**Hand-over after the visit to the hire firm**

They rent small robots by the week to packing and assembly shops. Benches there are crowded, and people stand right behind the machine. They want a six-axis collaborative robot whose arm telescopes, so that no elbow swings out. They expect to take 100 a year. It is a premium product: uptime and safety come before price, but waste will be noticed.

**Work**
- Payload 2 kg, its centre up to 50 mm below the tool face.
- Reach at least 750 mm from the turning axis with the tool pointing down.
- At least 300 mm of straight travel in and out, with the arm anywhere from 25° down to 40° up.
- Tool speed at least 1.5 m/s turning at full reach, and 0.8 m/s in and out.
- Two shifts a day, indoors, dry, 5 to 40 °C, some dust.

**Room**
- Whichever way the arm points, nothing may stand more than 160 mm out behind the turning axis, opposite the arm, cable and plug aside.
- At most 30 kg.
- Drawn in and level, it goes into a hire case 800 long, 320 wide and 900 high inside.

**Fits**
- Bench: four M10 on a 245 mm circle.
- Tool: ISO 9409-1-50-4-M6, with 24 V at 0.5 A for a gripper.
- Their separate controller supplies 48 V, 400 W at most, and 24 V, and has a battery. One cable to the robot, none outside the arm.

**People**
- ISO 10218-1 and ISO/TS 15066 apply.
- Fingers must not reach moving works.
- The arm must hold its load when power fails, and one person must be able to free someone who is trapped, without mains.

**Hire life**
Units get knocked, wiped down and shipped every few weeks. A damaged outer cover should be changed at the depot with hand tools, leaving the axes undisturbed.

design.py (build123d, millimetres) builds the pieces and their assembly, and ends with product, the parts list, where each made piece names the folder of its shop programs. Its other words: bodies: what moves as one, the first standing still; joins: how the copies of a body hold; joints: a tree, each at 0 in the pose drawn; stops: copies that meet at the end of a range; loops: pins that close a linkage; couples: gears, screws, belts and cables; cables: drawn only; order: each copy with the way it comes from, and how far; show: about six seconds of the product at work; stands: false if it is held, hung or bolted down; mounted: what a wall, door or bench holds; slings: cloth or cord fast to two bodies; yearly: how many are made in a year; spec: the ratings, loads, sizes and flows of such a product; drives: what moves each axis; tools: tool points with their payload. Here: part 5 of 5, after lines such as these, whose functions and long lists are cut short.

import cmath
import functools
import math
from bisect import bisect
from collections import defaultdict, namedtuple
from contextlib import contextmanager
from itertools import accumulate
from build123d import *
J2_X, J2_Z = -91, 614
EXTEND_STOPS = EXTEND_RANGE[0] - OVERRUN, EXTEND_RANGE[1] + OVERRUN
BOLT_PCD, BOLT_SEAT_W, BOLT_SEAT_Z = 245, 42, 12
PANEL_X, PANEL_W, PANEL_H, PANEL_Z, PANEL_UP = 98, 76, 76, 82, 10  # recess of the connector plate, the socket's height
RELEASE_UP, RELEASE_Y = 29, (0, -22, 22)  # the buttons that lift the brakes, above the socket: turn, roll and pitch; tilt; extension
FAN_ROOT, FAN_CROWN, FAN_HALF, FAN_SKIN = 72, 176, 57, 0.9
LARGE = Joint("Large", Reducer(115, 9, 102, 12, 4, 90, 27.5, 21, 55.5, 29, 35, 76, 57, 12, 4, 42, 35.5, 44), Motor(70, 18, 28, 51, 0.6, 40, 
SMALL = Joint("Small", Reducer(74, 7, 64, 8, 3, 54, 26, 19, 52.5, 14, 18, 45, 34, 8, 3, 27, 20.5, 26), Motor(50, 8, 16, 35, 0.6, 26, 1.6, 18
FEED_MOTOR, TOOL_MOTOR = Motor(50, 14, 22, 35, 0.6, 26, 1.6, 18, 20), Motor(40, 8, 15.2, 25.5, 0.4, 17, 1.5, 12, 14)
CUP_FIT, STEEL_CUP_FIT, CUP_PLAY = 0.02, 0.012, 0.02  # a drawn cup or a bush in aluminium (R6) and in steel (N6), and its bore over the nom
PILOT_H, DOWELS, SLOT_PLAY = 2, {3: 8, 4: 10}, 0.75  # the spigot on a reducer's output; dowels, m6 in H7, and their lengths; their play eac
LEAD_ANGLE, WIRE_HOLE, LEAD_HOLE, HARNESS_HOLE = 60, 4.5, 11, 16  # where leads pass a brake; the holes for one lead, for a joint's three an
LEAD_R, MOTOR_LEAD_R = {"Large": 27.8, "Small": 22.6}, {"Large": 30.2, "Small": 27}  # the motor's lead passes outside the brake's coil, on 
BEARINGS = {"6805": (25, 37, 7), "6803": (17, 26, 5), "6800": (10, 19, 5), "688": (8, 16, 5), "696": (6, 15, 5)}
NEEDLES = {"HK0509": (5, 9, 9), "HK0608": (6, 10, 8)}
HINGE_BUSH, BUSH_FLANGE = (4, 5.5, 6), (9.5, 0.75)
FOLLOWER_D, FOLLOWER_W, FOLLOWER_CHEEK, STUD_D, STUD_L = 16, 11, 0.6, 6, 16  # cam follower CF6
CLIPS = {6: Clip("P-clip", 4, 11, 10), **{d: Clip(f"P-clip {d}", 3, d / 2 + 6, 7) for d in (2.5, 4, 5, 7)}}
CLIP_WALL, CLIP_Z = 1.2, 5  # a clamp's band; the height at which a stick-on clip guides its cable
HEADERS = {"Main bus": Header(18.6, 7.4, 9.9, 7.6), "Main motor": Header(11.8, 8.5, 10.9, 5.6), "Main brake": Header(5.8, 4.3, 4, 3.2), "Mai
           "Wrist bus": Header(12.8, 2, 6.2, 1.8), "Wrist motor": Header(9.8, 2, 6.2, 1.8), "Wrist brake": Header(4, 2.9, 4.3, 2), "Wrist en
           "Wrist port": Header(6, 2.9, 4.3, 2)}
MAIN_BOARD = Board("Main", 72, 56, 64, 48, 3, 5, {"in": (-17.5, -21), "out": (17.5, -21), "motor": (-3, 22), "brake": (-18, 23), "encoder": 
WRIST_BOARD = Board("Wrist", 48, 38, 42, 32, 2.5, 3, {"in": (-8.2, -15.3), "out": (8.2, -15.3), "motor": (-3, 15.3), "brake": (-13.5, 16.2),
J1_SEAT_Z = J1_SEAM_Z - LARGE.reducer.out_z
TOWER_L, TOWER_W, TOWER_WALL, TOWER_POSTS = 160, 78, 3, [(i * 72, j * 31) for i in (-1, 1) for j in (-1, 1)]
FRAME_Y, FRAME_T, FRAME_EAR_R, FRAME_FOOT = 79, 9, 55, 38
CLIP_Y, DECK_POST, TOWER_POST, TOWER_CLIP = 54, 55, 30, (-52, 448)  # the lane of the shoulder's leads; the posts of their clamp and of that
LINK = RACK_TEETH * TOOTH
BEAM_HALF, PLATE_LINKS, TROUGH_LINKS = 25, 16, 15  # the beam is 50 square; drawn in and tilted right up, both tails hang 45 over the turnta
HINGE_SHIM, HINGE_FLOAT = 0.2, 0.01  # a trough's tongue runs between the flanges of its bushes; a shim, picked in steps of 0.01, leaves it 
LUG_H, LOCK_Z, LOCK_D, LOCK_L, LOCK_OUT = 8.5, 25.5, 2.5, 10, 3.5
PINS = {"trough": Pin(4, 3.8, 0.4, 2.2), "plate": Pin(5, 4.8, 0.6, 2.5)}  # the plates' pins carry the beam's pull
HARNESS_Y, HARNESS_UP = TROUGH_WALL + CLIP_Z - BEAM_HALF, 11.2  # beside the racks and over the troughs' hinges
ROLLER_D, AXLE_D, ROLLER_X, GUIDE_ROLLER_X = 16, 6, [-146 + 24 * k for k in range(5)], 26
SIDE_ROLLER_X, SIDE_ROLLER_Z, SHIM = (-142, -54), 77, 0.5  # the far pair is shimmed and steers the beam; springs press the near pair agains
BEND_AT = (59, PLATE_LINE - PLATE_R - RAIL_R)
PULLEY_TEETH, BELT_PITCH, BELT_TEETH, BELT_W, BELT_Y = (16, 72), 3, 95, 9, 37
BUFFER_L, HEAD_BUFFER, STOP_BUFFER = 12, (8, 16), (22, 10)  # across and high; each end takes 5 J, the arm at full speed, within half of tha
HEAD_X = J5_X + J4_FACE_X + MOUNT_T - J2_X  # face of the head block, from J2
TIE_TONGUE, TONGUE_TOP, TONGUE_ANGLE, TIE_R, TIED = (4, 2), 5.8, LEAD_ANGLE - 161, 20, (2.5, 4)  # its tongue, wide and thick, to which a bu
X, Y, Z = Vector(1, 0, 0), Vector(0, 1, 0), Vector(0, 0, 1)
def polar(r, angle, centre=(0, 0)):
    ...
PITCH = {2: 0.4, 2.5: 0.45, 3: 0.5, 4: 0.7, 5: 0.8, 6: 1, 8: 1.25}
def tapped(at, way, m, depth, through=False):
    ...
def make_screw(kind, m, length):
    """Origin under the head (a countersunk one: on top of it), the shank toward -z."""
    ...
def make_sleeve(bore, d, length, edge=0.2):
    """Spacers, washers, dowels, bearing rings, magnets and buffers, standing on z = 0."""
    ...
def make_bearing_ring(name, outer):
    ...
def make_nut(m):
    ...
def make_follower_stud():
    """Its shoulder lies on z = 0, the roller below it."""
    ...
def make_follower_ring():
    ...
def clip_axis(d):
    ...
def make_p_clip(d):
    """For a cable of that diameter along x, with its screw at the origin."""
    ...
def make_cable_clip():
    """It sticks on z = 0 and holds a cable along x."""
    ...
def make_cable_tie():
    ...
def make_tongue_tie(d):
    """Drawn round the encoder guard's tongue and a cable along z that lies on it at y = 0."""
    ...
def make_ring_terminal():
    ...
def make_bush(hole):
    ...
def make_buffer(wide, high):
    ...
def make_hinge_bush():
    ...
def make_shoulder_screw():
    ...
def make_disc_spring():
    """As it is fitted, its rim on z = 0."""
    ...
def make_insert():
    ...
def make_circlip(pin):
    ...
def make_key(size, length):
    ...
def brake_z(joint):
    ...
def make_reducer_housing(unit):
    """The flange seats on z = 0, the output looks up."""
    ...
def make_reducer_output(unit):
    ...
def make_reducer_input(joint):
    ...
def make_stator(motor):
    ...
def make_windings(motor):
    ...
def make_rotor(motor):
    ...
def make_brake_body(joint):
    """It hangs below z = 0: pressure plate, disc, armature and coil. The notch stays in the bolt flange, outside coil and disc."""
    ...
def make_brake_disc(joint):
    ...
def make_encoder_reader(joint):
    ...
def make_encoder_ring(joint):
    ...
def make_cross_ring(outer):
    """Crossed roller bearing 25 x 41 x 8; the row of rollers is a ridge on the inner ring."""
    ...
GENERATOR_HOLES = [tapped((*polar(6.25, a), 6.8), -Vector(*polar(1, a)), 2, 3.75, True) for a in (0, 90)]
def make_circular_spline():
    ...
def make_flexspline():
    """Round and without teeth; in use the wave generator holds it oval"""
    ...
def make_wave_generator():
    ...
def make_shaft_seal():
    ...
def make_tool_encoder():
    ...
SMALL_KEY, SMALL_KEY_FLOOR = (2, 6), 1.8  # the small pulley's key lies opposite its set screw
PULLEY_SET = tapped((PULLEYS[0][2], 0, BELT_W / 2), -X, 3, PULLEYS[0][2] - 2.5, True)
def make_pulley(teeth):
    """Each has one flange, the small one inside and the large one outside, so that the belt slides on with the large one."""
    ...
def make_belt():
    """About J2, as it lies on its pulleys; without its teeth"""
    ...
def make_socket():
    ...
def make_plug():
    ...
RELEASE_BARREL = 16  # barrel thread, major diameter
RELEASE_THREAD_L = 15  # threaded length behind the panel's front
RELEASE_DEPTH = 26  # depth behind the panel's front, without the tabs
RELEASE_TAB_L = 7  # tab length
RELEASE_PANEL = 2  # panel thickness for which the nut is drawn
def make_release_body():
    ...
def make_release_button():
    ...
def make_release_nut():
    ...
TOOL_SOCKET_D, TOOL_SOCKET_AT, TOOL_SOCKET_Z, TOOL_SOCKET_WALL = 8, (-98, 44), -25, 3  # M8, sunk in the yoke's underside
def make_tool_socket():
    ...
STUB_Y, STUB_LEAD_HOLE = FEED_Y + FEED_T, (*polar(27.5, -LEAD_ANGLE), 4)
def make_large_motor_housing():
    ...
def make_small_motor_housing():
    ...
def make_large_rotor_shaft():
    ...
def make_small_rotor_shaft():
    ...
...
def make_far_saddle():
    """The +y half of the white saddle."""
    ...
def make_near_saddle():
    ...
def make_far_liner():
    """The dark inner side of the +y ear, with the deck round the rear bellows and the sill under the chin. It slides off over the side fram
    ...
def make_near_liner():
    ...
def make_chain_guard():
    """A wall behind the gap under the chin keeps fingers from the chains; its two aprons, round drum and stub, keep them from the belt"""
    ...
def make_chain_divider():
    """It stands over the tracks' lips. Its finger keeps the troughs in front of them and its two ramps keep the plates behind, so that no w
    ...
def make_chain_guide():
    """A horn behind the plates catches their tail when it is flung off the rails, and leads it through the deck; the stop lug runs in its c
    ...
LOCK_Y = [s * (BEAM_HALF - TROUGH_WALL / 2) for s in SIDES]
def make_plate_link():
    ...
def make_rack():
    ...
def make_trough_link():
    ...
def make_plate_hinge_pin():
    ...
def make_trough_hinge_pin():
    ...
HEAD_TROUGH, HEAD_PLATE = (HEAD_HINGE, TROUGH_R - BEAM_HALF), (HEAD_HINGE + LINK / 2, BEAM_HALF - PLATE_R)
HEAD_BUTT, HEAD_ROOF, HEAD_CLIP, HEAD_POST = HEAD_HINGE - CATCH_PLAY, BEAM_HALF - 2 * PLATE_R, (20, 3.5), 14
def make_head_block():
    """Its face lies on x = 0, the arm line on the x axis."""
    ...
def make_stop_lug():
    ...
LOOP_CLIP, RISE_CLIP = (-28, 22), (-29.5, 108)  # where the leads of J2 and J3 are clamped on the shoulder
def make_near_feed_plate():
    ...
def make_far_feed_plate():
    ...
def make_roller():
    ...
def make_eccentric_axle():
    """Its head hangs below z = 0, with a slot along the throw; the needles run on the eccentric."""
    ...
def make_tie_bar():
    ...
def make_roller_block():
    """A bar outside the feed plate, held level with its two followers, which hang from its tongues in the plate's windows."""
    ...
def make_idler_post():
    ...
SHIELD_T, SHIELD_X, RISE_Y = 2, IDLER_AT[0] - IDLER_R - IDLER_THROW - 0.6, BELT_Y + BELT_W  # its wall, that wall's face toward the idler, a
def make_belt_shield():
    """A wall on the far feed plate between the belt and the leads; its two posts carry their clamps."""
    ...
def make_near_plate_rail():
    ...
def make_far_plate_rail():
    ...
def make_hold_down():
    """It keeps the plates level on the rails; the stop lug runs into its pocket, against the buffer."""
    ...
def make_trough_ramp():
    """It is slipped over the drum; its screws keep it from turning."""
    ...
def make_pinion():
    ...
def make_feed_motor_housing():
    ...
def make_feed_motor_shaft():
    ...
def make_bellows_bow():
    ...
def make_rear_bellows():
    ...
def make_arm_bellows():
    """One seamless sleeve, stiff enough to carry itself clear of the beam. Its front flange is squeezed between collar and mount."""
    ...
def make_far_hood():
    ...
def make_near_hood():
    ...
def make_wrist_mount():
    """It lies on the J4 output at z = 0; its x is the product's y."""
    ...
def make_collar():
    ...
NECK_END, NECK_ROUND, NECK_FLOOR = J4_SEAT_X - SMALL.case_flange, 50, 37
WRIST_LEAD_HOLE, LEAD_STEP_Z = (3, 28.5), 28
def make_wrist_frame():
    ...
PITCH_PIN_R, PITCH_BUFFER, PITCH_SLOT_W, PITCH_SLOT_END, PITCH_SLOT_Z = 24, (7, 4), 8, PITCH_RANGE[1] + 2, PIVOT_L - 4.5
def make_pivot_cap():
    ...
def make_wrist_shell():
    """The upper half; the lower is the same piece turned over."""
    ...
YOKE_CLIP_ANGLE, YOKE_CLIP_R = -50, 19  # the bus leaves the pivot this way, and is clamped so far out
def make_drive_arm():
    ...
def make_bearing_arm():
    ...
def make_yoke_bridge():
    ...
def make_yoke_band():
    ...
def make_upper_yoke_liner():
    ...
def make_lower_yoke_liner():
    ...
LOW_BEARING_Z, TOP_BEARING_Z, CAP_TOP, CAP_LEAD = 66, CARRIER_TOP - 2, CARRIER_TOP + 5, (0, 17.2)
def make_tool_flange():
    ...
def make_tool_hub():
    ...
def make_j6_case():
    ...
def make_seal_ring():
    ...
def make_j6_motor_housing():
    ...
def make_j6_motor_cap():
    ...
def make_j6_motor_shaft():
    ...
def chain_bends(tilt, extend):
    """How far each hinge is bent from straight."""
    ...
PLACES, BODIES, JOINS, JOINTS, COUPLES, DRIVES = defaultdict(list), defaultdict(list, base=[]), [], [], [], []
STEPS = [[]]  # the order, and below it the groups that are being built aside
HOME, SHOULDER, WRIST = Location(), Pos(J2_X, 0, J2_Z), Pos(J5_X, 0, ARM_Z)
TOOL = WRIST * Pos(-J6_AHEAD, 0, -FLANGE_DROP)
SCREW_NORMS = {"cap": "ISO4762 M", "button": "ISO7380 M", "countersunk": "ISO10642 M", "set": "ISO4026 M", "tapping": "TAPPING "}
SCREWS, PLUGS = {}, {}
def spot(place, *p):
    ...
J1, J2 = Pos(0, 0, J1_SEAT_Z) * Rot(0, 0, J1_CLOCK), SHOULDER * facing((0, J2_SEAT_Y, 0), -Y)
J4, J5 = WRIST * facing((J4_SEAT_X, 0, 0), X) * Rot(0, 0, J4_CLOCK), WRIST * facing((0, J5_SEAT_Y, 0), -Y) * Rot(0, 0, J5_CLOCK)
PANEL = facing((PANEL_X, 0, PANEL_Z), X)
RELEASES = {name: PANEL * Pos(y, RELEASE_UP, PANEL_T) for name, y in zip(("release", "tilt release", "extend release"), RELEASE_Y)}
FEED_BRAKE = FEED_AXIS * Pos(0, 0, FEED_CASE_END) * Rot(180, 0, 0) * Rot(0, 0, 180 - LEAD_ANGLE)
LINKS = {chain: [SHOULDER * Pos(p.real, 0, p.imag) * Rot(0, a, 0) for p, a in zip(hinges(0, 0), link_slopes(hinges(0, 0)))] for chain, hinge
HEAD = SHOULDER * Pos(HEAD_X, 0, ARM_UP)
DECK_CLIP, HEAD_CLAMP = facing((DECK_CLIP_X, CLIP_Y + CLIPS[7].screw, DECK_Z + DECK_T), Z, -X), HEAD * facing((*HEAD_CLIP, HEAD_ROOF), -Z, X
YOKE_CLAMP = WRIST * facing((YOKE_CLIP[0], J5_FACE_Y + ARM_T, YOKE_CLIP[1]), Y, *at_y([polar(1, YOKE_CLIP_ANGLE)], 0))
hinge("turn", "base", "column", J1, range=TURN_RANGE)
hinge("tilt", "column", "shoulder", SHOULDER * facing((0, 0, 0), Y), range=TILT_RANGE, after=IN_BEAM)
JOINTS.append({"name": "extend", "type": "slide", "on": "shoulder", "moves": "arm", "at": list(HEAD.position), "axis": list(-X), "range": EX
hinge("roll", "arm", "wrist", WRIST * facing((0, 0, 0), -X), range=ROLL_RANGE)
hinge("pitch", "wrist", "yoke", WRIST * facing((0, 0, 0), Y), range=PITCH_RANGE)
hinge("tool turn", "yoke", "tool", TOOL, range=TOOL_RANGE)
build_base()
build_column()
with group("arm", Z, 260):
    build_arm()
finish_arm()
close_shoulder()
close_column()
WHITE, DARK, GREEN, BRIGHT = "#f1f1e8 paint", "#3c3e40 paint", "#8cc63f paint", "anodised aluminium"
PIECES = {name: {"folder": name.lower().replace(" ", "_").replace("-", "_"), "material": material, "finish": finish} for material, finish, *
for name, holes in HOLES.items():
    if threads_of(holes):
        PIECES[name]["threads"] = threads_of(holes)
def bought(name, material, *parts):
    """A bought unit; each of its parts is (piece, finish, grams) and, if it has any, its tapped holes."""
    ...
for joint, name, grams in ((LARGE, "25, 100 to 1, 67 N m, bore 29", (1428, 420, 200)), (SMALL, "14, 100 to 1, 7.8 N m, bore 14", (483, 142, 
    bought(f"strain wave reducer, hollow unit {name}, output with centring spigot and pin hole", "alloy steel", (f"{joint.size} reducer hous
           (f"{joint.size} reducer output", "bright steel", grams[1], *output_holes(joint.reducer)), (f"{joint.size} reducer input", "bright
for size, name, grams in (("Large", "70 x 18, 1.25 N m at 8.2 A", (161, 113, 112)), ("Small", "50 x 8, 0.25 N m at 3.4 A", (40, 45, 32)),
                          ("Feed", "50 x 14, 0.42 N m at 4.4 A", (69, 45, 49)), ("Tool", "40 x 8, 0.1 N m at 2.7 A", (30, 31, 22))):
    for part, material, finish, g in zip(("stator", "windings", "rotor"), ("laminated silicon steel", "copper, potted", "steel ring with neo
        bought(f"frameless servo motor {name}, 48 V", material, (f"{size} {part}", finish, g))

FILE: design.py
for joint, torque, watts, grams in ((LARGE, 1.2, 7, (150, 45, 18, 22)), (SMALL, 0.5, 5, (120, 25, 14, 10))):
    b = joint.brake
    bought(f"spring-applied ring brake {b.od} x {b.height}, {torque} N m, 48 V {watts} W", "steel", (f"{joint.size} brake", "zinc steel", grams[0]), (f"{joint.size} brake disc", "grey steel", grams[1]))
    bought(f"absolute magnetic ring encoder {b.od} x {b.encoder}, multi-turn, 5 V", "aluminium", (f"{joint.size} encoder reader", "black plastic", grams[2]), (f"{joint.size} encoder ring", "bright steel", grams[3]))
bought("strain wave reducer, cup component set 11, 50 to 1, 3.5 N m", "alloy steel", ("Circular spline", "grey steel", 25), ("Flexspline", "bright steel", 10), ("Wave generator", "bright steel", 15, *GENERATOR_HOLES))
bought("crossed roller bearing 25 x 41 x 8, split outer ring, 3.83 kN", "bearing steel", ("Crossed roller outer ring", "bright steel", 29), ("Crossed roller inner ring", "bright steel", 21))
bought("absolute magnetic on-axis encoder 28 x 7, multi-turn, 5 V", "aluminium", ("Tool encoder", "black plastic", 8))
bought("rotary shaft seal 28 x 35 x 4, type A, nbr", "rubber NBR", ("Shaft seal", "black rubber", 2))
bought("needle roller bearing 5 x 9 x 9, drawn cup", "bearing steel", ("Needle bearing HK0509", "bright steel", 2))
bought("needle roller bearing 6 x 10 x 8, drawn cup", "bearing steel", ("Needle bearing HK0608", "bright steel", 2.1))
bought("hardened dowel pin 2.5 m6 x 10, steel, ISO 8734", "hardened steel", ("Lock pin", "bright steel", 0.4))
bought("cam follower, needle roller bearing CF6, 16 x 11, stud M6, 1.95 kN", "bearing steel", ("Follower stud", "bright steel", 8.5), ("Follower ring", "bright steel", 10))
PIECES["Follower stud"]["threads"] = [{"male": True, "d": STUD_D, "pitch": PITCH[STUD_D], "from": [0, 0, STUD_L / 2], "to": [0, 0, STUD_L]}]
for d, clip in CLIPS.items():
    bought(f"cable clamp for {d} mm, one screw M{clip.m}, nylon", "PA6", (clip.name, "black plastic", round(0.1 * d, 1)))
for d in TIED:
    bought("cable tie 2.5 wide, drawn tight and cut off, nylon", "PA6", (f"Cable tie {d}", "black plastic", 0.1))
    PIECES[f"Cable tie {d}"]["flexible"] = True
bought("self-adhesive cable clip 4.6 mm, base 10 x 10, nylon", "PA6", ("Cable clip", "black plastic", 0.3))
bought("cable tie 2.5 wide, drawn round 13.4 and cut off, nylon", "PA6", ("Cable tie", "black plastic", 0.2))
bought("insulated crimp eye M4 for 1 mm2", "copper", ("Earth terminal", "tin", 0.6))
for hole in (WIRE_HOLE, LEAD_HOLE, HARNESS_HOLE):
    bought(f"ribbed push-in cable grommet for a hole of {hole}, 6 long, rubber", "rubber CR", (f"Cable bush {hole}", "black rubber", round(0.02 * hole, 1)))
bought("hardened and ground pin 6 h6 x 70, steel", "hardened steel", ("Roller axle", "bright steel", 15.5))
for pin in PINS.values():
    bought(f"shaft circlip DIN 471 {pin.d} x {pin.ring}, groove {pin.groove} x {pin.ring + 0.1:g}", "spring steel", (f"Circlip {pin.d}", "blackened steel", round(pin.ring / 10, 2)))
bought("parallel key DIN6885 A 3 x 3 x 8, steel C45", "steel C45", ("Key", "bright steel", 0.5))
bought("parallel key DIN6885 A 2 x 2 x 6, steel C45", "steel C45", ("Small key", "bright steel", 0.2))
bought("flanged plain bush 4 x 5.5 x 6, flange 9.5, plastic", "acetal (POM)", ("Hinge bush", "dark grey plastic", 0.15))
bought("shim ring 4 x 9.5 x 0.2, stainless, graded in steps of 0.01", "stainless steel", ("Hinge shim", "stainless steel", 0.1))
bought("shoulder screw 5 x 6, M4, 12.9", "alloy steel", ("Shoulder screw", "blackened steel", 3.5))
PIECES["Shoulder screw"]["threads"] = [{"male": True, "d": 4, "pitch": PITCH[4], "from": [0, 0, -2], "to": [0, 0, -8]}]
bought("disc spring DIN 2093 A, 10 x 5.2 x 0.5, 325 N", "spring steel", ("Disc spring", "blackened steel", 0.22))
for piece, (wide, high) in (("Buffer", HEAD_BUFFER), ("Stop buffer", STOP_BUFFER)):
    bought(f"polyurethane buffer block {wide} x {high} x {BUFFER_L}, 80 Shore A", "TPU", (piece, "black rubber", round(wide * high * BUFFER_L * 0.0012, 1)))
bought("polyurethane buffer sleeve 4 x 7 x 4, 90 Shore A", "TPU", ("Stop sleeve", "black rubber", 0.1))
bought("circular connector M8, 4 pins, panel, female, with its nut, 30 V, 3 A", "brass", ("Tool socket", "nickel", 3), ("Tool socket nut", "nickel", 0.6))
for name, male, start, end in (("Tool socket", True, 7, 0), ("Tool socket nut", False, 0, 2)):
    PIECES[name]["threads"] = [{"male": male, "d": TOOL_SOCKET_D, "pitch": 0.5, "from": [0, 0, start], "to": [0, 0, end]}]
bought("shim ring 4 x 8 x 0.5, steel, DIN 988", "steel", ("Shim ring", "bright steel", 0.15))
bought("panel push button 16 mm, momentary, flush, 3 A", "stainless steel 304", ("Release switch", "stainless steel", 13.7), ("Release button", "stainless steel", 2.3), ("Release switch nut", "nickel", 2.4))
for name, male, start, end in (("Release switch", True, 0, -RELEASE_THREAD_L), ("Release switch nut", False, -RELEASE_PANEL, -RELEASE_PANEL - 3)):
    PIECES[name]["threads"] = [{"male": male, "d": RELEASE_BARREL, "pitch": 1, "from": [0, 0, start], "to": [0, 0, end]}]
bought("aluminium round spacer M3 x 22, plain, outside 6", "aluminium", ("Bow spacer", "aluminium", 1.2))
bought("spacer ring 10 x 12.5 x 4, steel", "steel", ("Pinion spacer", "bright steel", 1.4))
bought("large or penny washer ISO7093 M4, 12 x 1, zinc steel", "steel", ("End washer", "zinc steel", 0.8))
bought("timing pulley HTD 3M, 16 teeth, 9 mm belt, bore 6, one flange, keyway, set screw M3", "steel", ("Small pulley", "bright steel", 11, PULLEY_SET))
bought("timing pulley HTD 3M, 72 teeth, 9 mm belt, bore 10, one flange, keyway", "aluminium", ("Large pulley", BRIGHT, 66))
bought("timing belt round-tooth 3 mm, 9 wide, endless, 285 long, 95 teeth", "rubber CR", ("Belt", "black rubber", 6))
bought("round spacer M3 x 5, bore 3.2, outside 6, nylon", "PA6", ("Spacer M3", "white plastic", 0.1))
bought("round spacer M2.5 x 3, bore 2.7, outside 5, nylon", "PA6", ("Spacer M2.5", "white plastic", 0.05))
bought("circular connector M23, 9 pins, panel, square flange, 250 V, 20 A", "zinc", ("Socket", "nickel", 45))
bought("circular connector M23, 9 pins, cable plug, 250 V, 20 A", "zinc", ("Plug", "nickel", 70))
for kind, name, grams in (("Main bus", "Micro-Fit 3.0, 10 pins, upright, 8.5 A", 1.8), ("Main motor", "JST VH, 3 pins, upright, 10 A", 1), ("Main brake", "JST GH, 2 pins, upright, 1 A", 0.1),
                          ("Main encoder", "JST GH, 6 pins, upright, 1 A", 0.2), ("Wrist bus", "Pico-Lock 1.5, 6 pins, 3.5 A", 0.2), ("Wrist motor", "Pico-Lock 1.5, 4 pins, 3.5 A", 0.2),
                          ("Wrist brake", "JST SH, 2 pins, 1 A", 0.05), ("Wrist encoder", "JST SH, 6 pins, 1 A", 0.1), ("Wrist port", "JST SH, 4 pins, 1 A", 0.1)):
    bought(f"keyed board connector {name}", "nylon with tinned brass contacts", (f"{kind} socket", "ivory plastic", grams), (f"{kind} plug", "black plastic", grams))
for name, male in (("Socket", True), ("Plug", False)):
    PIECES[name]["threads"] = [{"male": male, "d": 23, "pitch": 1, "from": [0, 0, 16], "to": [0, 0, 7]}]
for length in sorted({f.pad - f.start for f in SHELL_FIXINGS} | {DECK_POST, TOWER_POST, HEAD_POST}):
    bought(f"hexagon standoff M3 x {length}, male and female, aluminium", "aluminium", (f"Standoff M3x{length}", "aluminium", round(0.07 * length, 1), tapped((0, 0, length), -Z, 3, 7)))
    PIECES[f"Standoff M3x{length}"]["threads"].append({"male": True, "d": 3, "pitch": PITCH[3], "from": [0, 0, 0], "to": [0, 0, -6]})
for name in ("Circlip 4", "Circlip 5", "Flexspline"):
    PIECES[name]["flexible"] = True
PIECES |= {"Insert M3": {"bought": f"INSERT M3x{INSERT_L}"}, "Encoder magnet": {"bought": "MAGNET 6x2.5"},
           f"Nut M{STUD_D}": {"bought": f"ISO4032 M{STUD_D}"}, **{f"Dowel {d}": {"bought": f"ISO2338 {d}x{length}"} for d, length in DOWELS.items()}}
PIECES |= {f"Bearing {name} {ring} ring": {"bought": f"BEARING {name}"} for name in BEARINGS for ring in ("inner", "outer")}
PIECES |= {piece: {"bought": f"{SCREW_NORMS[kind]}{m}x{length}", **({"finish": "stainless steel"} if kind == "button" else {})} for piece, (kind, m, length) in SCREWS.items()}

# ================================================================ cables but for the one outside
# Rails, from the controller through the M23 socket:
#   48 V, 8.5 A: motors. Its fuse of 10 A, its limit of 400 W and the resistor that takes what braking feeds back are in the controller.
#   48 V, 0.7 A, fuse 1 A: brakes, on three cores of their own, which no bridge can feed.
#     The stop button opens two contactors in the controller, each with a pole in both rails: the drives lose power and the springs shut all brakes, whatever the drivers do.
#   -48 V, 0.7 A, fuse 1 A: brake release, from a battery in the controller that passes no contactor. Each of the three buttons over the socket has a core: turn, roll and pitch; tilt; extension. While one is held, it takes its core
#     from their rail to this one, and the current passes backward through the diode across each brake switch: the brakes on that core lift, with no drive power and no logic.
#     The drivers then short their windings, so that a raised arm only creeps down, and one person moves it by hand.
#   24 V, 1.25 A, fuse 1.6 A, backed by the same battery: 0.5 A for the logic, which keeps the positions after a stop, and the tool's 0.6 A, which the J6 driver limits to 0.75 A.
#     Each driver steps down to 12 V for its gates and on to 5 V for its encoder, and makes 3.3 V from that.
#   CAN: one pair through all drivers; it ends in a resistor on the J6 driver. The tool has a bus of its own, RS-485, whose transceiver stands 60 V, behind a TVS array for 24 V.
#   Earth: from the socket to a screw of its own on a bare spot of the base plate.
# The bus carries the rails and CAN from driver to driver; where it twists, in J1 and J4, its ETFE cores lie loose in a braid:
#   socket - J1 tube - J1 driver - J2 driver - J3 driver (all behind the column's far shell): D6, 4 x 0.5 mm2 for the motors' 48 V and its return, on two pins each, and 6 x 0.2 mm2
#   J3 driver's fused pin, 2 A - hanging loop in the turning frame - troughs - J4 tube - J5 driver (on the wrist frame): D4, 6 x 0.2 mm2, rated to flex at 5 diameters; the loop has 6.4
#     The controller lets the three wrist drives draw 2 A together; with brakes, logic and tool the return carries 3.1 A.
#   J5 driver - J4 driver (under the wrist frame) - J5 pivot - J6 driver (yoke): D2.5, 6 x 0.2 mm2 of 0.8 over the insulation
#   J6 driver - tool socket: D2, its 24 V and RS-485
#   socket - each release button: D3, 3 x 0.2 mm2
# Leads are crimped and tested on the bench; where a way is narrower than a plug, the contacts are latched into its housing after threading.
# Each driver has a lead to its own motor (orange, three phases: J1 and J2 10 A, J3 7 A, J4 to J6 3.4 A), one to its encoder (grey) and, but for J6,
# one to its brake (blue). Those of J1 twist beside the bus. Those of J2 and J3 are clamped as one bundle on the deck and on the shoulder, with a slack loop under the stub,
# and J3's rise behind the belt's shield through a third clamp. The arm's bus is clamped on the turning frame and in the head block, so that what the troughs give and take
# slides into its hanging loop; it is tied again past the J4 tube. J6's bus is tied before the J5 pivot and clamped behind it.
CABLES, BUS = [], "black rubber"
LEAD_BEND = 3.1  # diameters
BUNDLE = {"tilt": [(2.5, 67), (1.5, 180), (2.75, 106)], "extend": [(2.5, -67), (2, 0), (2.75, -106)]}  # where each lead lies in it, as radius and angle from the outside of the loop
RISER = [(0, 1.5), (0, -1), (1.7, 0.5)]  # J3's three in their own clamp
DECK_CLAMPED = spot(DECK_CLIP, clip_axis(7) + Z * DECK_POST) - SHOULDER.position
SHOULDER_LOOP = [(DECK_CLAMPED.X - 9, DECK_CLAMPED.Z), (22, -39.5), (6, -40), (-10, -35), (-21, -24), (-27, -8), (LOOP_CLIP[0], 8)]


def on(body, place, *points):
    return [(body, spot(place, *p)) for p in points]


def from_plug(axis, port, ahead):
    return on(*PLUGS[axis, port], (0, 0, 0), (0, 0, ahead))


def cable(d, finish, *corners):
    """A cable along corners (body, point), each rounded."""
    ways = [(q - p).normalized() for (_, p), (_, q) in zip(corners, corners[1:])]
    through = [(*corners[0], ways[0])]
    for (body, p), a, b in zip(corners[1:], ways, ways[1:]):
        leg = LEAD_BEND * d * (a - b).length / (a + b).length
        through += [(body, p - a * leg, a), (body, p + b * leg, b)] if leg > 0.5 else [(body, p, (a + b).normalized())]
    through += [(*corners[-1], ways[-1])] * ((corners[-1][1] - through[-1][1]).dot(ways[-1]) > 0.05)
    CABLES.append({"d": d, "finish": finish, "through": [[body, [round(v, 2) for v in p], [round(v, 3) for v in way]] for body, p, way in through]})


def joint_leads(axis, joint, place, body, motor_d, route, hand=1):
    """Encoder, motor and brake (k = -1, 0, 1) side by side into the channel of a brake that hangs below that place.
    route(k): the straight length at the plug, the corners on the way, and the last corner's distance from the encoder."""
    brake = joint.brake
    for k, port, d, finish, end in ((-1, "encoder", 2, "grey", -brake.height - 1), (0, "motor", motor_d, "orange", joint.web + 1), (1, "brake", 1.5, "blue", -brake.height)):
        (ahead, corners, behind), aside, r = route(k), hand * k * (4.5 - d / 2), (LEAD_R if k else MOTOR_LEAD_R)[joint.size]
        inward = [(r - 2, 0, end + 2.4)] * (not k and not joint.web)
        channel = on(body, place * Rot(0, 0, LEAD_ANGLE), (r, aside, -brake.height - brake.encoder - behind), (r, aside, end), *inward)
        cable(d, f"{finish} rubber", *from_plug(axis, port, ahead), *corners, *channel)


def bundled(x, axis, k, beyond):
    """Corners of a lead of J2 or J3 that rises at that x and takes its place in their bundle: through the clamp on the deck,
    in a slack loop under the stub, through the clamp on the shoulder and so far beyond it."""
    out, side = polar(*BUNDLE[axis][k + 1])
    line = [Vector(x - J2_X, DECK_CLAMPED.Z), *(Vector(p) for p in SHOULDER_LOOP), Vector(LOOP_CLIP) + Y * (4 + beyond)]
    normals = [(b - a).normalized().cross(-Z) for a, b in zip(line, line[1:])]
    spots = [p + (a + b) * (out / (1 + a.dot(b))) for p, a, b in zip(line, normals[:1] + normals, normals + normals[-1:])]
    return [corner for p in spots for corner in on("column" if p.X > 0 else "shoulder", SHOULDER, (p.X, CLIP_Y + side, p.Y))]


def brake_face(place, joint):
    return place * Pos(0, 0, brake_z(joint))


def on_tongue(place, d, *radii):
    """Corners of a bus where it is tied to the encoder guard of that drive."""
    return on("wrist", brake_face(place, SMALL), *((*polar(r, TONGUE_ANGLE), -SMALL.brake.height - SMALL.brake.encoder - TONGUE_TOP - d / 2) for r in radii))


def through_j1(x, y, port, ahead, low):
    """Corners from over a plug of the J1 driver through the turning frame's wall and down the tube, so far beside its axis."""
    out, z = from_plug("turn", port, ahead)[1][1].Y, J1_BUSH[1] - y
    return on("column", HOME, (J1_BUSH[0] + x, out, z), (J1_BUSH[0] + x, y, z)) + on("base", HOME, (x, y, low))


J1_CHANNEL_Z = J1_SEAT_Z + brake_z(LARGE) - LARGE.brake.height - LARGE.brake.encoder
J1_LEADS = {-1: (-2, -4.5, "encoder", 14), 0: (-2.5, 0, "motor", 13), 1: (-2.5, 4.5, "brake", 7)}
joint_leads("turn", LARGE, brake_face(J1, LARGE), "base", 4, lambda k: (J1_LEADS[k][-1], through_j1(*J1_LEADS[k], J1_CHANNEL_Z - 17), 17), -1)
joint_leads("tilt", LARGE, brake_face(J2, LARGE), "shoulder", 4, lambda k: (
    13.5, on("column", HOME, (20 + 4 * k, 72 - 4 * k, 380), *((20 + 4 * k, 59 - 4 * k, z) for z in (490, 540))) + bundled(20 + 4 * k, "tilt", k, 16), 27.5 - 4.4 * k))
joint_leads("extend", SMALL, FEED_BRAKE, "shoulder", 3, lambda k: (
    13, on("column", HOME, *((-18 + 4 * k, 57 - 3 * k, z) for z in (490, 522))) + bundled(-18 + 4 * k, "extend", k, 3)
    + on("shoulder", SHOULDER, *((RISE_CLIP[0] + RISER[k + 1][0], RISE_Y + RISER[k + 1][1], RISE_CLIP[1] + z) for z in (-20, 6))), 26 - 3.2 * k))
joint_leads("roll", SMALL, brake_face(J4, SMALL), "wrist", 2.5, lambda k: (
    (3, on("wrist", WRIST, (36, -3 - 4 * k, -39)), 8) if k else (10.5, [], 8.5)), -1)
joint_leads("pitch", SMALL, brake_face(J5, SMALL), "wrist", 2.5, lambda k: (
    10 + 3 * k, on("wrist", WRIST, *((x, 29.5, 40 - 2.8 * k) for x in (-25.7 - 3 * k, WRIST_LEAD_HOLE[0] - 3.6 * k))), 5))
cable(2.2, "orange rubber", *from_plug("tool turn", "motor", 8), *on("yoke", WRIST, (-61.5, 62, 25), (-62, 36, 23.7)), *on("yoke", TOOL, (*CAP_LEAD, 113.9), (*CAP_LEAD, 94.8)))
cable(2, "grey rubber", *from_plug("tool turn", "encoder", 7.3), *on("yoke", WRIST, (-67, 69.6, 25.5), (-67, 18, 20.5)), *on("yoke", TOOL, (*polar(14, 30), CAP_TOP + 2)))

cable(11, "grey rubber", *on("base", PANEL, (0, 0, PANEL_T + 43), (0, 0, 230)))
cable(2, "green rubber", *on("base", PANEL, (-5.5, 0, PANEL_T - 16), (-5.5, 0, -24)), *on("base", HOME, (58, -16, PANEL_Z), *((x, EARTH_AT[1], FIXED_Z + 2.2) for x in (58, EARTH_AT[0] + 17))))
for place, y, (x, up) in zip(RELEASES.values(), RELEASE_Y, ((0, 5.5), (-5, 4.2), (5, 4.2))):
    cable(3, "blue rubber", *on("base", PANEL, (x, up, PANEL_T - 16), (x, up, -46), (y, RELEASE_UP, -46)), *on("base", place, (0, 0, -RELEASE_DEPTH - RELEASE_TAB_L)))
cable(6, BUS, *on("base", PANEL, (0, 0, PANEL_T - 16), (0, 0, -34)), *on("base", HOME, (PANEL_X - 34, 0, FIXED_Z + clip_axis(6).Z)), *through_j1(3.2, 0, "in", 19, FIXED_Z + clip_axis(6).Z)[::-1], *from_plug("turn", "in", 19)[::-1])
cable(6, BUS, *from_plug("turn", "out", 19), *from_plug("tilt", "in", 19)[::-1])
cable(6, BUS, *from_plug("tilt", "out", 19), *from_plug("extend", "in", 19)[::-1])
IN_TROUGHS = [corner for k, place in enumerate(LINKS["trough"], 1) for corner in on(f"trough {k}", place, *((x, HARNESS_Y + 2.5 * (k == 1), HARNESS_UP) for x in (6, LINK - 6)))]
# The loop hangs under the troughs' tail, in front of the tracks, and rolls down half as far as that: at its lowest it stays 15 over the turntable.
LOOP_LEGS, LOOP_Z = [Vector(ARM_BUSH[0] + 2, TOWER_W / 2 - TOWER_WALL - CLIP_Z), Vector(IN_TROUGHS[-1][1].X, HARNESS_Y)], 385
LOOP_MID, LOOP_HALF = (LOOP_LEGS[0] + LOOP_LEGS[1]) / 2, (LOOP_LEGS[0] - LOOP_LEGS[1]) / 2
LOOP = [LOOP_MID + LOOP_HALF * u + Z * (LOOP_Z - LOOP_HALF.length * v) for u, v in ((1, 0.41), (0.41, 1), (-0.41, 1), (-1, 0.41))]
cable(4, BUS, *from_plug("extend", "out", 13), *on("column", HOME, *((TOWER_CLIP[0], TOWER_W / 2 + TOWER_POST + clip_axis(4).Z, z) for z in (TOWER_CLIP[1] - 14, ARM_BUSH[1] + 4)), LOOP_LEGS[0] + Z * (ARM_BUSH[1] + 4), *LOOP),
      *IN_TROUGHS[:0:-1], *on("arm", HEAD_CLAMP * Pos(clip_axis(4) + Z * HEAD_POST), (8, 0, 0), (-6.5, 0, 0)), *on("arm", HEAD, (2, -0.8, -1.1), (-12, 0, 0)),
      *on("wrist", WRIST, (NECK_FLOOR + 20, 0, 0)), *on_tongue(J4, 4, -0.5, TIE_R + 5), *on("wrist", WRIST, (37, -8.2, 41.1)), *from_plug("pitch", "in", 1)[:1])
cable(2.5, BUS, *from_plug("pitch", "out", 12), *on("wrist", WRIST, (36.7, 8.2, -37), (-24, 8.2, -37)), *from_plug("roll", "in", 8.3)[::-1])
cable(2.5, BUS, *from_plug("roll", "out", 8), *on("wrist", WRIST, (-23.7, 29.5, -39), (WRIST_LEAD_HOLE[0] + 1, 30.5, -39)), *on_tongue(J5, 2.5, TIE_R + 5, 0),
      *on("yoke", YOKE_CLAMP * Pos(clip_axis(2.5)), (-YOKE_CLIP_R, 0, 0), (9.5, 0, 0)), *on("yoke", WRIST, (11, 67, -31)), *from_plug("tool turn", "in", 8.3)[::-1])
cable(2, BUS, *from_plug("tool turn", "port", 6.2), *on("yoke", WRIST, (-66, 63, -24.5), (-84, 54, -18), (TOOL_SOCKET_AT[0] + 2.4, TOOL_SOCKET_AT[1] + 1.8, TOOL_SOCKET_Z + 9)))


def placed(piece, shape):
    return [place * shape for place in PLACES[piece]]


if __name__ == "__main__":
    assembly = Compound(children=[
        *placed("Arm bellows", make_arm_bellows()),  # Arm bellows
        *placed("Near base cover", make_near_base_cover()),  # Near base cover
        *placed("Far base cover", make_far_base_cover()),  # Far base cover
        *placed("Base plate", make_base_plate()),  # Base plate
        *placed("Bearing arm", make_bearing_arm()),  # Bearing arm
        *placed("Bearing frame", make_bearing_frame()),  # Bearing frame
        *placed("Bellows bow", make_bellows_bow()),  # Bellows bow
        *placed("Chain guard", make_chain_guard()),  # Chain guard
        *placed("Chain divider", make_chain_divider()),  # Chain divider
        *placed("Chain guide", make_chain_guide()),  # Chain guide
        *placed("Belt shield", make_belt_shield()),  # Belt shield
        *placed("Encoder guard", make_encoder_guard()),  # Encoder guard
        *placed("Eccentric axle", make_eccentric_axle()),  # Eccentric axle
        *placed("Collar", make_collar()),  # Collar
        *placed("Column shell", make_column_shell()),  # Column shell
        *placed("Connector plate", make_connector_plate()),  # Connector plate
        *placed("Deck", make_deck()),  # Deck
        *placed("Drive arm", make_drive_arm()),  # Drive arm
        *placed("Drive frame", make_drive_frame()),  # Drive frame
        *placed("Drum", make_drum()),  # Drum
        *placed("Drum stub", make_drum_stub()),  # Drum stub
        *placed("Far feed plate", make_far_feed_plate()),  # Far feed plate
        *placed("Far hood", make_far_hood()),  # Far hood
        *placed("Far liner", make_far_liner()),  # Far liner
        *placed("Far saddle", make_far_saddle()),  # Far saddle
        *placed("Feed motor housing", make_feed_motor_housing()),  # Feed motor housing
        *placed("Feed motor shaft", make_feed_motor_shaft()),  # Feed motor shaft
        *placed("Fixed frame", make_fixed_frame()),  # Fixed frame
        *placed("Frame lid", make_frame_lid()),  # Frame lid
        *placed("Head block", make_head_block()),  # Head block
        *placed("Idler post", make_idler_post()),  # Idler post
        *placed("J1 cable tube", make_j1_cable_tube()),  # J1 cable tube
        *placed("J4 cable tube", make_j4_cable_tube()),  # J4 cable tube
        *placed("J6 case", make_j6_case()),  # J6 case
        *placed("J6 motor cap", make_j6_motor_cap()),  # J6 motor cap
        *placed("J6 motor housing", make_j6_motor_housing()),  # J6 motor housing
        *placed("J6 motor shaft", make_j6_motor_shaft()),  # J6 motor shaft
        *placed("Large motor housing", make_large_motor_housing()),  # Large motor housing
        *placed("Large rotor shaft", make_large_rotor_shaft()),  # Large rotor shaft
        *placed("Lower yoke liner", make_lower_yoke_liner()),  # Lower yoke liner
        *placed("Main driver", make_main_driver()),  # Main driver
        *placed("Near feed plate", make_near_feed_plate()),  # Near feed plate
        *placed("Near hood", make_near_hood()),  # Near hood
        *placed("Near liner", make_near_liner()),  # Near liner
        *placed("Near saddle", make_near_saddle()),  # Near saddle
        *placed("Pinion", make_pinion()),  # Pinion
        *placed("Pivot cap", make_pivot_cap()),  # Pivot cap
        *placed("Plate hinge pin", make_plate_hinge_pin()),  # Plate hinge pin
        *placed("Plate link", make_plate_link()),  # Plate link
        *placed("Near plate rail", make_near_plate_rail()),  # Near plate rail
        *placed("Far plate rail", make_far_plate_rail()),  # Far plate rail
        *placed("Hold-down", make_hold_down()),  # Hold-down
        *placed("Trough ramp", make_trough_ramp()),  # Trough ramp
        *placed("Rack", make_rack()),  # Rack
        *placed("Rear bellows", make_rear_bellows()),  # Rear bellows
        *placed("Roller", make_roller()),  # Roller
        *placed("Roller block", make_roller_block()),  # Roller block
        *placed("Seal ring", make_seal_ring()),  # Seal ring
        *placed("Small motor housing", make_small_motor_housing()),  # Small motor housing
        *placed("Small rotor shaft", make_small_rotor_shaft()),  # Small rotor shaft
        *placed("Stop lug", make_stop_lug()),  # Stop lug
        *placed("Tie bar", make_tie_bar()),  # Tie bar
        *placed("Tool driver", make_tool_driver()),  # Tool driver
        *placed("Tool flange", make_tool_flange()),  # Tool flange
        *placed("Tool hub", make_tool_hub()),  # Tool hub
        *placed("Trim ring", make_trim_ring()),  # Trim ring
        *placed("Seam strip", make_seam_strip()),  # Seam strip
        *placed("Trough hinge pin", make_trough_hinge_pin()),  # Trough hinge pin
        *placed("Trough link", make_trough_link()),  # Trough link
        *placed("Trough track", make_trough_track()),  # Trough track
        *placed("Turning frame", make_turning_frame()),  # Turning frame
        *placed("Turntable", make_turntable()),  # Turntable
        *placed("Upper yoke liner", make_upper_yoke_liner()),  # Upper yoke liner
        *placed("Wrist driver", make_wrist_driver()),  # Wrist driver
        *placed("Wrist frame", make_wrist_frame()),  # Wrist frame
        *placed("Wrist mount", make_wrist_mount()),  # Wrist mount
        *placed("Wrist shell", make_wrist_shell()),  # Wrist shell
        *placed("Yoke band", make_yoke_band()),  # Yoke band
        *placed("Yoke bridge", make_yoke_bridge()),  # Yoke bridge
        *placed("Bearing 6800 inner ring", make_bearing_ring("6800", False)),  # Bearing 6800 inner ring
        *placed("Bearing 6800 outer ring", make_bearing_ring("6800", True)),  # Bearing 6800 outer ring
        *placed("Bearing 6803 inner ring", make_bearing_ring("6803", False)),  # Bearing 6803 inner ring
        *placed("Bearing 6803 outer ring", make_bearing_ring("6803", True)),  # Bearing 6803 outer ring
        *placed("Bearing 6805 inner ring", make_bearing_ring("6805", False)),  # Bearing 6805 inner ring
        *placed("Bearing 6805 outer ring", make_bearing_ring("6805", True)),  # Bearing 6805 outer ring
        *placed("Bearing 688 inner ring", make_bearing_ring("688", False)),  # Bearing 688 inner ring
        *placed("Bearing 688 outer ring", make_bearing_ring("688", True)),  # Bearing 688 outer ring
        *placed("Bearing 696 inner ring", make_bearing_ring("696", False)),  # Bearing 696 inner ring
        *placed("Bearing 696 outer ring", make_bearing_ring("696", True)),  # Bearing 696 outer ring
        *placed("Belt", make_belt()),  # Belt
        *placed("Bow spacer", make_sleeve(3.2, 6, FRAME_Y - FAN_HALF)),  # Bow spacer
        *placed("Buffer", make_buffer(*HEAD_BUFFER)),  # Buffer
        *placed("Stop buffer", make_buffer(*STOP_BUFFER)),  # Stop buffer
        *placed("Dowel 3", make_sleeve(0, 3, DOWELS[3], 0.4)),  # Dowel 3
        *placed("Dowel 4", make_sleeve(0, 4, DOWELS[4], 0.5)),  # Dowel 4
        *placed("Hinge bush", make_hinge_bush()),  # Hinge bush
        *placed("Hinge shim", make_sleeve(4.1, BUSH_FLANGE[0], HINGE_SHIM, 0.02)),  # Hinge shim
        *placed("Shoulder screw", make_shoulder_screw()),  # Shoulder screw
        *placed("Disc spring", make_disc_spring()),  # Disc spring
        *placed("Insert M3", make_insert()),  # Insert M3
        *placed("Tool socket", make_tool_socket()),  # Tool socket
        *placed("Tool socket nut", make_nut(TOOL_SOCKET_D)),  # Tool socket nut
        *placed("Cable bush 11", make_bush(LEAD_HOLE)),  # Cable bush 11
        *placed("Cable bush 16", make_bush(HARNESS_HOLE)),  # Cable bush 16
        *placed("Cable bush 4.5", make_bush(WIRE_HOLE)),  # Cable bush 4.5
        *placed("Cable clip", make_cable_clip()),  # Cable clip
        *placed("Cable tie", make_cable_tie()),  # Cable tie
        *placed("Cable tie 2.5", make_tongue_tie(2.5)),  # Cable tie 2.5
        *placed("Cable tie 4", make_tongue_tie(4)),  # Cable tie 4
        *placed("Circlip 4", make_circlip(PINS["trough"])),  # Circlip 4
        *placed("Circlip 5", make_circlip(PINS["plate"])),  # Circlip 5
        *placed("Circular spline", make_circular_spline()),  # Circular spline
        *placed("Crossed roller inner ring", make_cross_ring(False)),  # Crossed roller inner ring
        *placed("Crossed roller outer ring", make_cross_ring(True)),  # Crossed roller outer ring
        *placed("Earth terminal", make_ring_terminal()),  # Earth terminal
        *placed("Encoder magnet", make_sleeve(0, 6, 2.5)),  # Encoder magnet
        *placed("End washer", make_sleeve(4.3, 12, 1, 0.1)),  # End washer
        *placed("Feed rotor", make_rotor(FEED_MOTOR)),  # Feed rotor
        *placed("Feed stator", make_stator(FEED_MOTOR)),  # Feed stator
        *placed("Feed windings", make_windings(FEED_MOTOR)),  # Feed windings
        *placed("Flexspline", make_flexspline()),  # Flexspline
        *placed("Follower ring", make_follower_ring()),  # Follower ring
        *placed("Follower stud", make_follower_stud()),  # Follower stud
        *placed("Key", make_key(3, 8)),  # Key
        *placed("Small key", make_key(*SMALL_KEY)),  # Small key
        *placed("Large brake", make_brake_body(LARGE)),  # Large brake
        *placed("Large brake disc", make_brake_disc(LARGE)),  # Large brake disc
        *placed("Large encoder reader", make_encoder_reader(LARGE)),  # Large encoder reader
        *placed("Large encoder ring", make_encoder_ring(LARGE)),  # Large encoder ring
        *placed("Large pulley", make_pulley(PULLEY_TEETH[1])),  # Large pulley
        *placed("Large reducer housing", make_reducer_housing(LARGE.reducer)),  # Large reducer housing
        *placed("Large reducer input", make_reducer_input(LARGE)),  # Large reducer input
        *placed("Large reducer output", make_reducer_output(LARGE.reducer)),  # Large reducer output
        *placed("Large rotor", make_rotor(LARGE.motor)),  # Large rotor
        *placed("Large stator", make_stator(LARGE.motor)),  # Large stator
        *placed("Large windings", make_windings(LARGE.motor)),  # Large windings
        *placed("Lock pin", make_sleeve(0, LOCK_D, LOCK_L, 0.3)),  # Lock pin
        *placed("Main brake plug", make_header_plug(HEADERS["Main brake"])),  # Main brake plug
        *placed("Main brake socket", make_header(HEADERS["Main brake"])),  # Main brake socket
        *placed("Main bus plug", make_header_plug(HEADERS["Main bus"])),  # Main bus plug
        *placed("Main bus socket", make_header(HEADERS["Main bus"])),  # Main bus socket
        *placed("Main encoder plug", make_header_plug(HEADERS["Main encoder"])),  # Main encoder plug
        *placed("Main encoder socket", make_header(HEADERS["Main encoder"])),  # Main encoder socket
        *placed("Main motor plug", make_header_plug(HEADERS["Main motor"])),  # Main motor plug
        *placed("Main motor socket", make_header(HEADERS["Main motor"])),  # Main motor socket
        *placed("Needle bearing HK0509", make_sleeve(PINS["plate"].d + CUP_PLAY, *NEEDLES["HK0509"][1:])),  # Needle bearing HK0509
        *placed("Needle bearing HK0608", make_sleeve(AXLE_D + CUP_PLAY, *NEEDLES["HK0608"][1:])),  # Needle bearing HK0608
        *placed("Nut M6", make_nut(STUD_D)),  # Nut M6
        *placed("P-clip", make_p_clip(6)),  # P-clip
        *placed("P-clip 2.5", make_p_clip(2.5)),  # P-clip 2.5
        *placed("P-clip 4", make_p_clip(4)),  # P-clip 4
        *placed("P-clip 5", make_p_clip(5)),  # P-clip 5
        *placed("P-clip 7", make_p_clip(7)),  # P-clip 7
        *placed("Pinion spacer", make_sleeve(10.05, 12.5, 4)),  # Pinion spacer
        *placed("Plug", make_plug()),  # Plug
        *placed("Stop sleeve", make_sleeve(4, *PITCH_BUFFER)),  # Stop sleeve
        *placed("Release button", make_release_button()),  # Release button
        *placed("Release switch", make_release_body()),  # Release switch
        *placed("Release switch nut", make_release_nut()),  # Release switch nut
        *placed("Roller axle", make_sleeve(0, AXLE_D, 2 * STUB_Y, 0.6)),  # Roller axle
        *placed("Shaft seal", make_shaft_seal()),  # Shaft seal
        *placed("Shim ring", make_sleeve(4.05, 8, SHIM, 0.05)),  # Shim ring
        *placed("Small brake", make_brake_body(SMALL)),  # Small brake
        *placed("Small brake disc", make_brake_disc(SMALL)),  # Small brake disc
        *placed("Small encoder reader", make_encoder_reader(SMALL)),  # Small encoder reader
        *placed("Small encoder ring", make_encoder_ring(SMALL)),  # Small encoder ring
        *placed("Small pulley", make_pulley(PULLEY_TEETH[0])),  # Small pulley
        *placed("Small reducer housing", make_reducer_housing(SMALL.reducer)),  # Small reducer housing
        *placed("Small reducer input", make_reducer_input(SMALL)),  # Small reducer input
        *placed("Small reducer output", make_reducer_output(SMALL.reducer)),  # Small reducer output
        *placed("Small rotor", make_rotor(SMALL.motor)),  # Small rotor
        *placed("Small stator", make_stator(SMALL.motor)),  # Small stator
        *placed("Small windings", make_windings(SMALL.motor)),  # Small windings
        *placed("Socket", make_socket()),  # Socket
        *placed("Spacer M2.5", make_sleeve(2.7, 5, WRIST_BOARD.spacer)),  # Spacer M2.5
        *placed("Spacer M3", make_sleeve(3.2, 6, MAIN_BOARD.spacer)),  # Spacer M3
        *placed("Standoff M3x12", make_standoff(12)),  # Standoff M3x12
        *placed("Standoff M3x14", make_standoff(14)),  # Standoff M3x14
        *placed("Standoff M3x25", make_standoff(25)),  # Standoff M3x25
        *placed("Standoff M3x30", make_standoff(30)),  # Standoff M3x30
        *placed("Standoff M3x50", make_standoff(50)),  # Standoff M3x50
        *placed("Standoff M3x55", make_standoff(55)),  # Standoff M3x55
        *placed("Tool encoder", make_tool_encoder()),  # Tool encoder
        *placed("Tool rotor", make_rotor(TOOL_MOTOR)),  # Tool rotor
        *placed("Tool stator", make_stator(TOOL_MOTOR)),  # Tool stator
        *placed("Tool windings", make_windings(TOOL_MOTOR)),  # Tool windings
        *placed("Wave generator", make_wave_generator()),  # Wave generator
        *placed("Wrist brake plug", make_header_plug(HEADERS["Wrist brake"])),  # Wrist brake plug
        *placed("Wrist brake socket", make_header(HEADERS["Wrist brake"])),  # Wrist brake socket
        *placed("Wrist bus plug", make_header_plug(HEADERS["Wrist bus"])),  # Wrist bus plug
        *placed("Wrist bus socket", make_header(HEADERS["Wrist bus"])),  # Wrist bus socket
        *placed("Wrist encoder plug", make_header_plug(HEADERS["Wrist encoder"])),  # Wrist encoder plug
        *placed("Wrist encoder socket", make_header(HEADERS["Wrist encoder"])),  # Wrist encoder socket
        *placed("Wrist motor plug", make_header_plug(HEADERS["Wrist motor"])),  # Wrist motor plug
        *placed("Wrist motor socket", make_header(HEADERS["Wrist motor"])),  # Wrist motor socket
        *placed("Wrist port plug", make_header_plug(HEADERS["Wrist port"])),  # Wrist port plug
        *placed("Wrist port socket", make_header(HEADERS["Wrist port"])),  # Wrist port socket
        *placed("Button screw M3x8", make_screw("button", 3, 8)),  # Button screw M3x8
        *placed("Button screw M3x12", make_screw("button", 3, 12)),  # Button screw M3x12
        *placed("Button screw M3x16", make_screw("button", 3, 16)),  # Button screw M3x16
        *placed("Button screw M3x20", make_screw("button", 3, 20)),  # Button screw M3x20
        *placed("Button screw M3x25", make_screw("button", 3, 25)),  # Button screw M3x25
        *placed("Button screw M3x30", make_screw("button", 3, 30)),  # Button screw M3x30
        *placed("Button screw M4x6", make_screw("button", 4, 6)),  # Button screw M4x6
        *placed("Button screw M4x8", make_screw("button", 4, 8)),  # Button screw M4x8
        *placed("Button screw M4x12", make_screw("button", 4, 12)),  # Button screw M4x12
        *placed("Cap screw M2x6", make_screw("cap", 2, 6)),  # Cap screw M2x6
        *placed("Cap screw M2x10", make_screw("cap", 2, 10)),  # Cap screw M2x10
        *placed("Cap screw M2x20", make_screw("cap", 2, 20)),  # Cap screw M2x20
        *placed("Cap screw M2.5x8", make_screw("cap", 2.5, 8)),  # Cap screw M2.5x8
        *placed("Cap screw M2.5x10", make_screw("cap", 2.5, 10)),  # Cap screw M2.5x10
        *placed("Cap screw M2.5x12", make_screw("cap", 2.5, 12)),  # Cap screw M2.5x12
        *placed("Cap screw M3x6", make_screw("cap", 3, 6)),  # Cap screw M3x6
        *placed("Cap screw M3x8", make_screw("cap", 3, 8)),  # Cap screw M3x8
        *placed("Cap screw M3x10", make_screw("cap", 3, 10)),  # Cap screw M3x10
        *placed("Cap screw M3x12", make_screw("cap", 3, 12)),  # Cap screw M3x12
        *placed("Cap screw M3x16", make_screw("cap", 3, 16)),  # Cap screw M3x16
        *placed("Cap screw M3x22", make_screw("cap", 3, 22)),  # Cap screw M3x22
        *placed("Cap screw M3x25", make_screw("cap", 3, 25)),  # Cap screw M3x25
        *placed("Cap screw M3x35", make_screw("cap", 3, 35)),  # Cap screw M3x35
        *placed("Cap screw M3x18", make_screw("cap", 3, 18)),  # Cap screw M3x18
        *placed("Cap screw M4x8", make_screw("cap", 4, 8)),  # Cap screw M4x8
        *placed("Cap screw M4x10", make_screw("cap", 4, 10)),  # Cap screw M4x10
        *placed("Cap screw M4x16", make_screw("cap", 4, 16)),  # Cap screw M4x16
        *placed("Cap screw M4x20", make_screw("cap", 4, 20)),  # Cap screw M4x20
        *placed("Cap screw M4x40", make_screw("cap", 4, 40)),  # Cap screw M4x40
        *placed("Cap screw M5x20", make_screw("cap", 5, 20)),  # Cap screw M5x20
        *placed("Cap screw M6x16", make_screw("cap", 6, 16)),  # Cap screw M6x16
        *placed("Cap screw M6x20", make_screw("cap", 6, 20)),  # Cap screw M6x20
        *placed("Countersunk screw M3x10", make_screw("countersunk", 3, 10)),  # Countersunk screw M3x10
        *placed("Countersunk screw M3x14", make_screw("countersunk", 3, 14)),  # Countersunk screw M3x14
        *placed("Countersunk screw M4x12", make_screw("countersunk", 4, 12)),  # Countersunk screw M4x12
        *placed("Countersunk screw M4x16", make_screw("countersunk", 4, 16)),  # Countersunk screw M4x16
        *placed("Set screw M2x4", make_screw("set", 2, 4)),  # Set screw M2x4
        *placed("Set screw M3x3", make_screw("set", 3, 3)),  # Set screw M3x3
        *placed("Tapping screw 2.9x19", make_screw("tapping", 2.9, 19)),  # Tapping screw 2.9x19
        *placed("Tapping screw 2.9x25", make_screw("tapping", 2.9, 25)),  # Tapping screw 2.9x25
    ])


def show_moves(poses):
    rest, moves, last = chain_bends(0, 0), [], (0,) * 6
    for seconds, *pose in poses:
        shares = sorted(share for e in SHOW_MARKS if pose[2] != last[2] and 0 < (share := (e - last[2]) / (pose[2] - last[2])) < 1) or [k / 10 for k in range(1, 10)]
        for before, share in zip([0] + shares, shares + [1]):
            now = [a + (b - a) * share for a, b in zip(last, pose)]
            links = {name: bend - rest[name] for name, bend in chain_bends(*now[1:3]).items()}
            moves.append({"move": {name: round(value, 3) for name, value in {**dict(zip(AXES, now)), **links}.items()}, "seconds": round(seconds * (share - before), 4), "steady": True})
        last = pose
    return moves

AXES = "turn", "tilt", "extend", "roll", "pitch", "tool turn"
SHOW_MARKS = [HEAD_X + HEAD_PLATE[0] - BEND_AT[0] + k * LINK / 4 for k in range(4 * PLATE_LINKS)]
PICK_AND_PLACE = [
    (0.6, 0, 0, 45, 0, 0, 45), (0.7, 0, -20, 45, 0, 20, 90), (1.2, 0, -28, -160, 0, 28, 90), (1.2, 90, 12, -160, 60, -12, 0), (0.9, 90, 12, -60, 0, -12, -90), (1.4, 0, 0, 0, 0, 0, 0)]

product = {
    "name": "Six-axis collaborative robot with a telescoping chain-beam arm", "yearly": 100, "pieces": PIECES,
    "bodies": dict(BODIES), "joins": JOINS, "joints": JOINTS, "couples": COUPLES, "drives": sorted(DRIVES, key=lambda d: AXES.index(d["joint"])),
    # The first three troughs never leave the beam, so that the lock pins of the third always stand in the second plate's lugs
    "loops": [{"between": ["plate 2", "trough 3"], "at": list(spot(LINKS["trough"][2], -LOCK_OUT / 2, LOCK_Y[0], LOCK_Z)), "axis": list(X)}],
    "stops": [{"joint": "extend", "at": EXTEND_STOPS[0], "between": ["Buffer-1", "Near feed plate-1"]}, {"joint": "extend", "at": EXTEND_STOPS[1], "between": ["Stop lug-1", "Stop buffer-1"]}],
    # Both bellows only keep dust and fingers out: the arm's folds between collar and hood, the rear one fans, and neither ends a stroke
    "slings": [["Rear bellows-1", "shoulder", "column"], ["Arm bellows-1", "arm", "shoulder"]],
    "tools": [{"on": "Tool flange-1", "at": list(TOOL.position), "payload_kg": 2}],
    "cables": CABLES, "order": STEPS[0], "show": show_moves(PICK_AND_PLACE), "stands": False, "mounted": ["Base plate-1"],
    "spec": {"grams": 26000, "volts": 48, "watts": 400, "mates": [["Tool flange-1", "PCD 50"], ["Base plate-1", f"PCD {BOLT_PCD}"]]}}
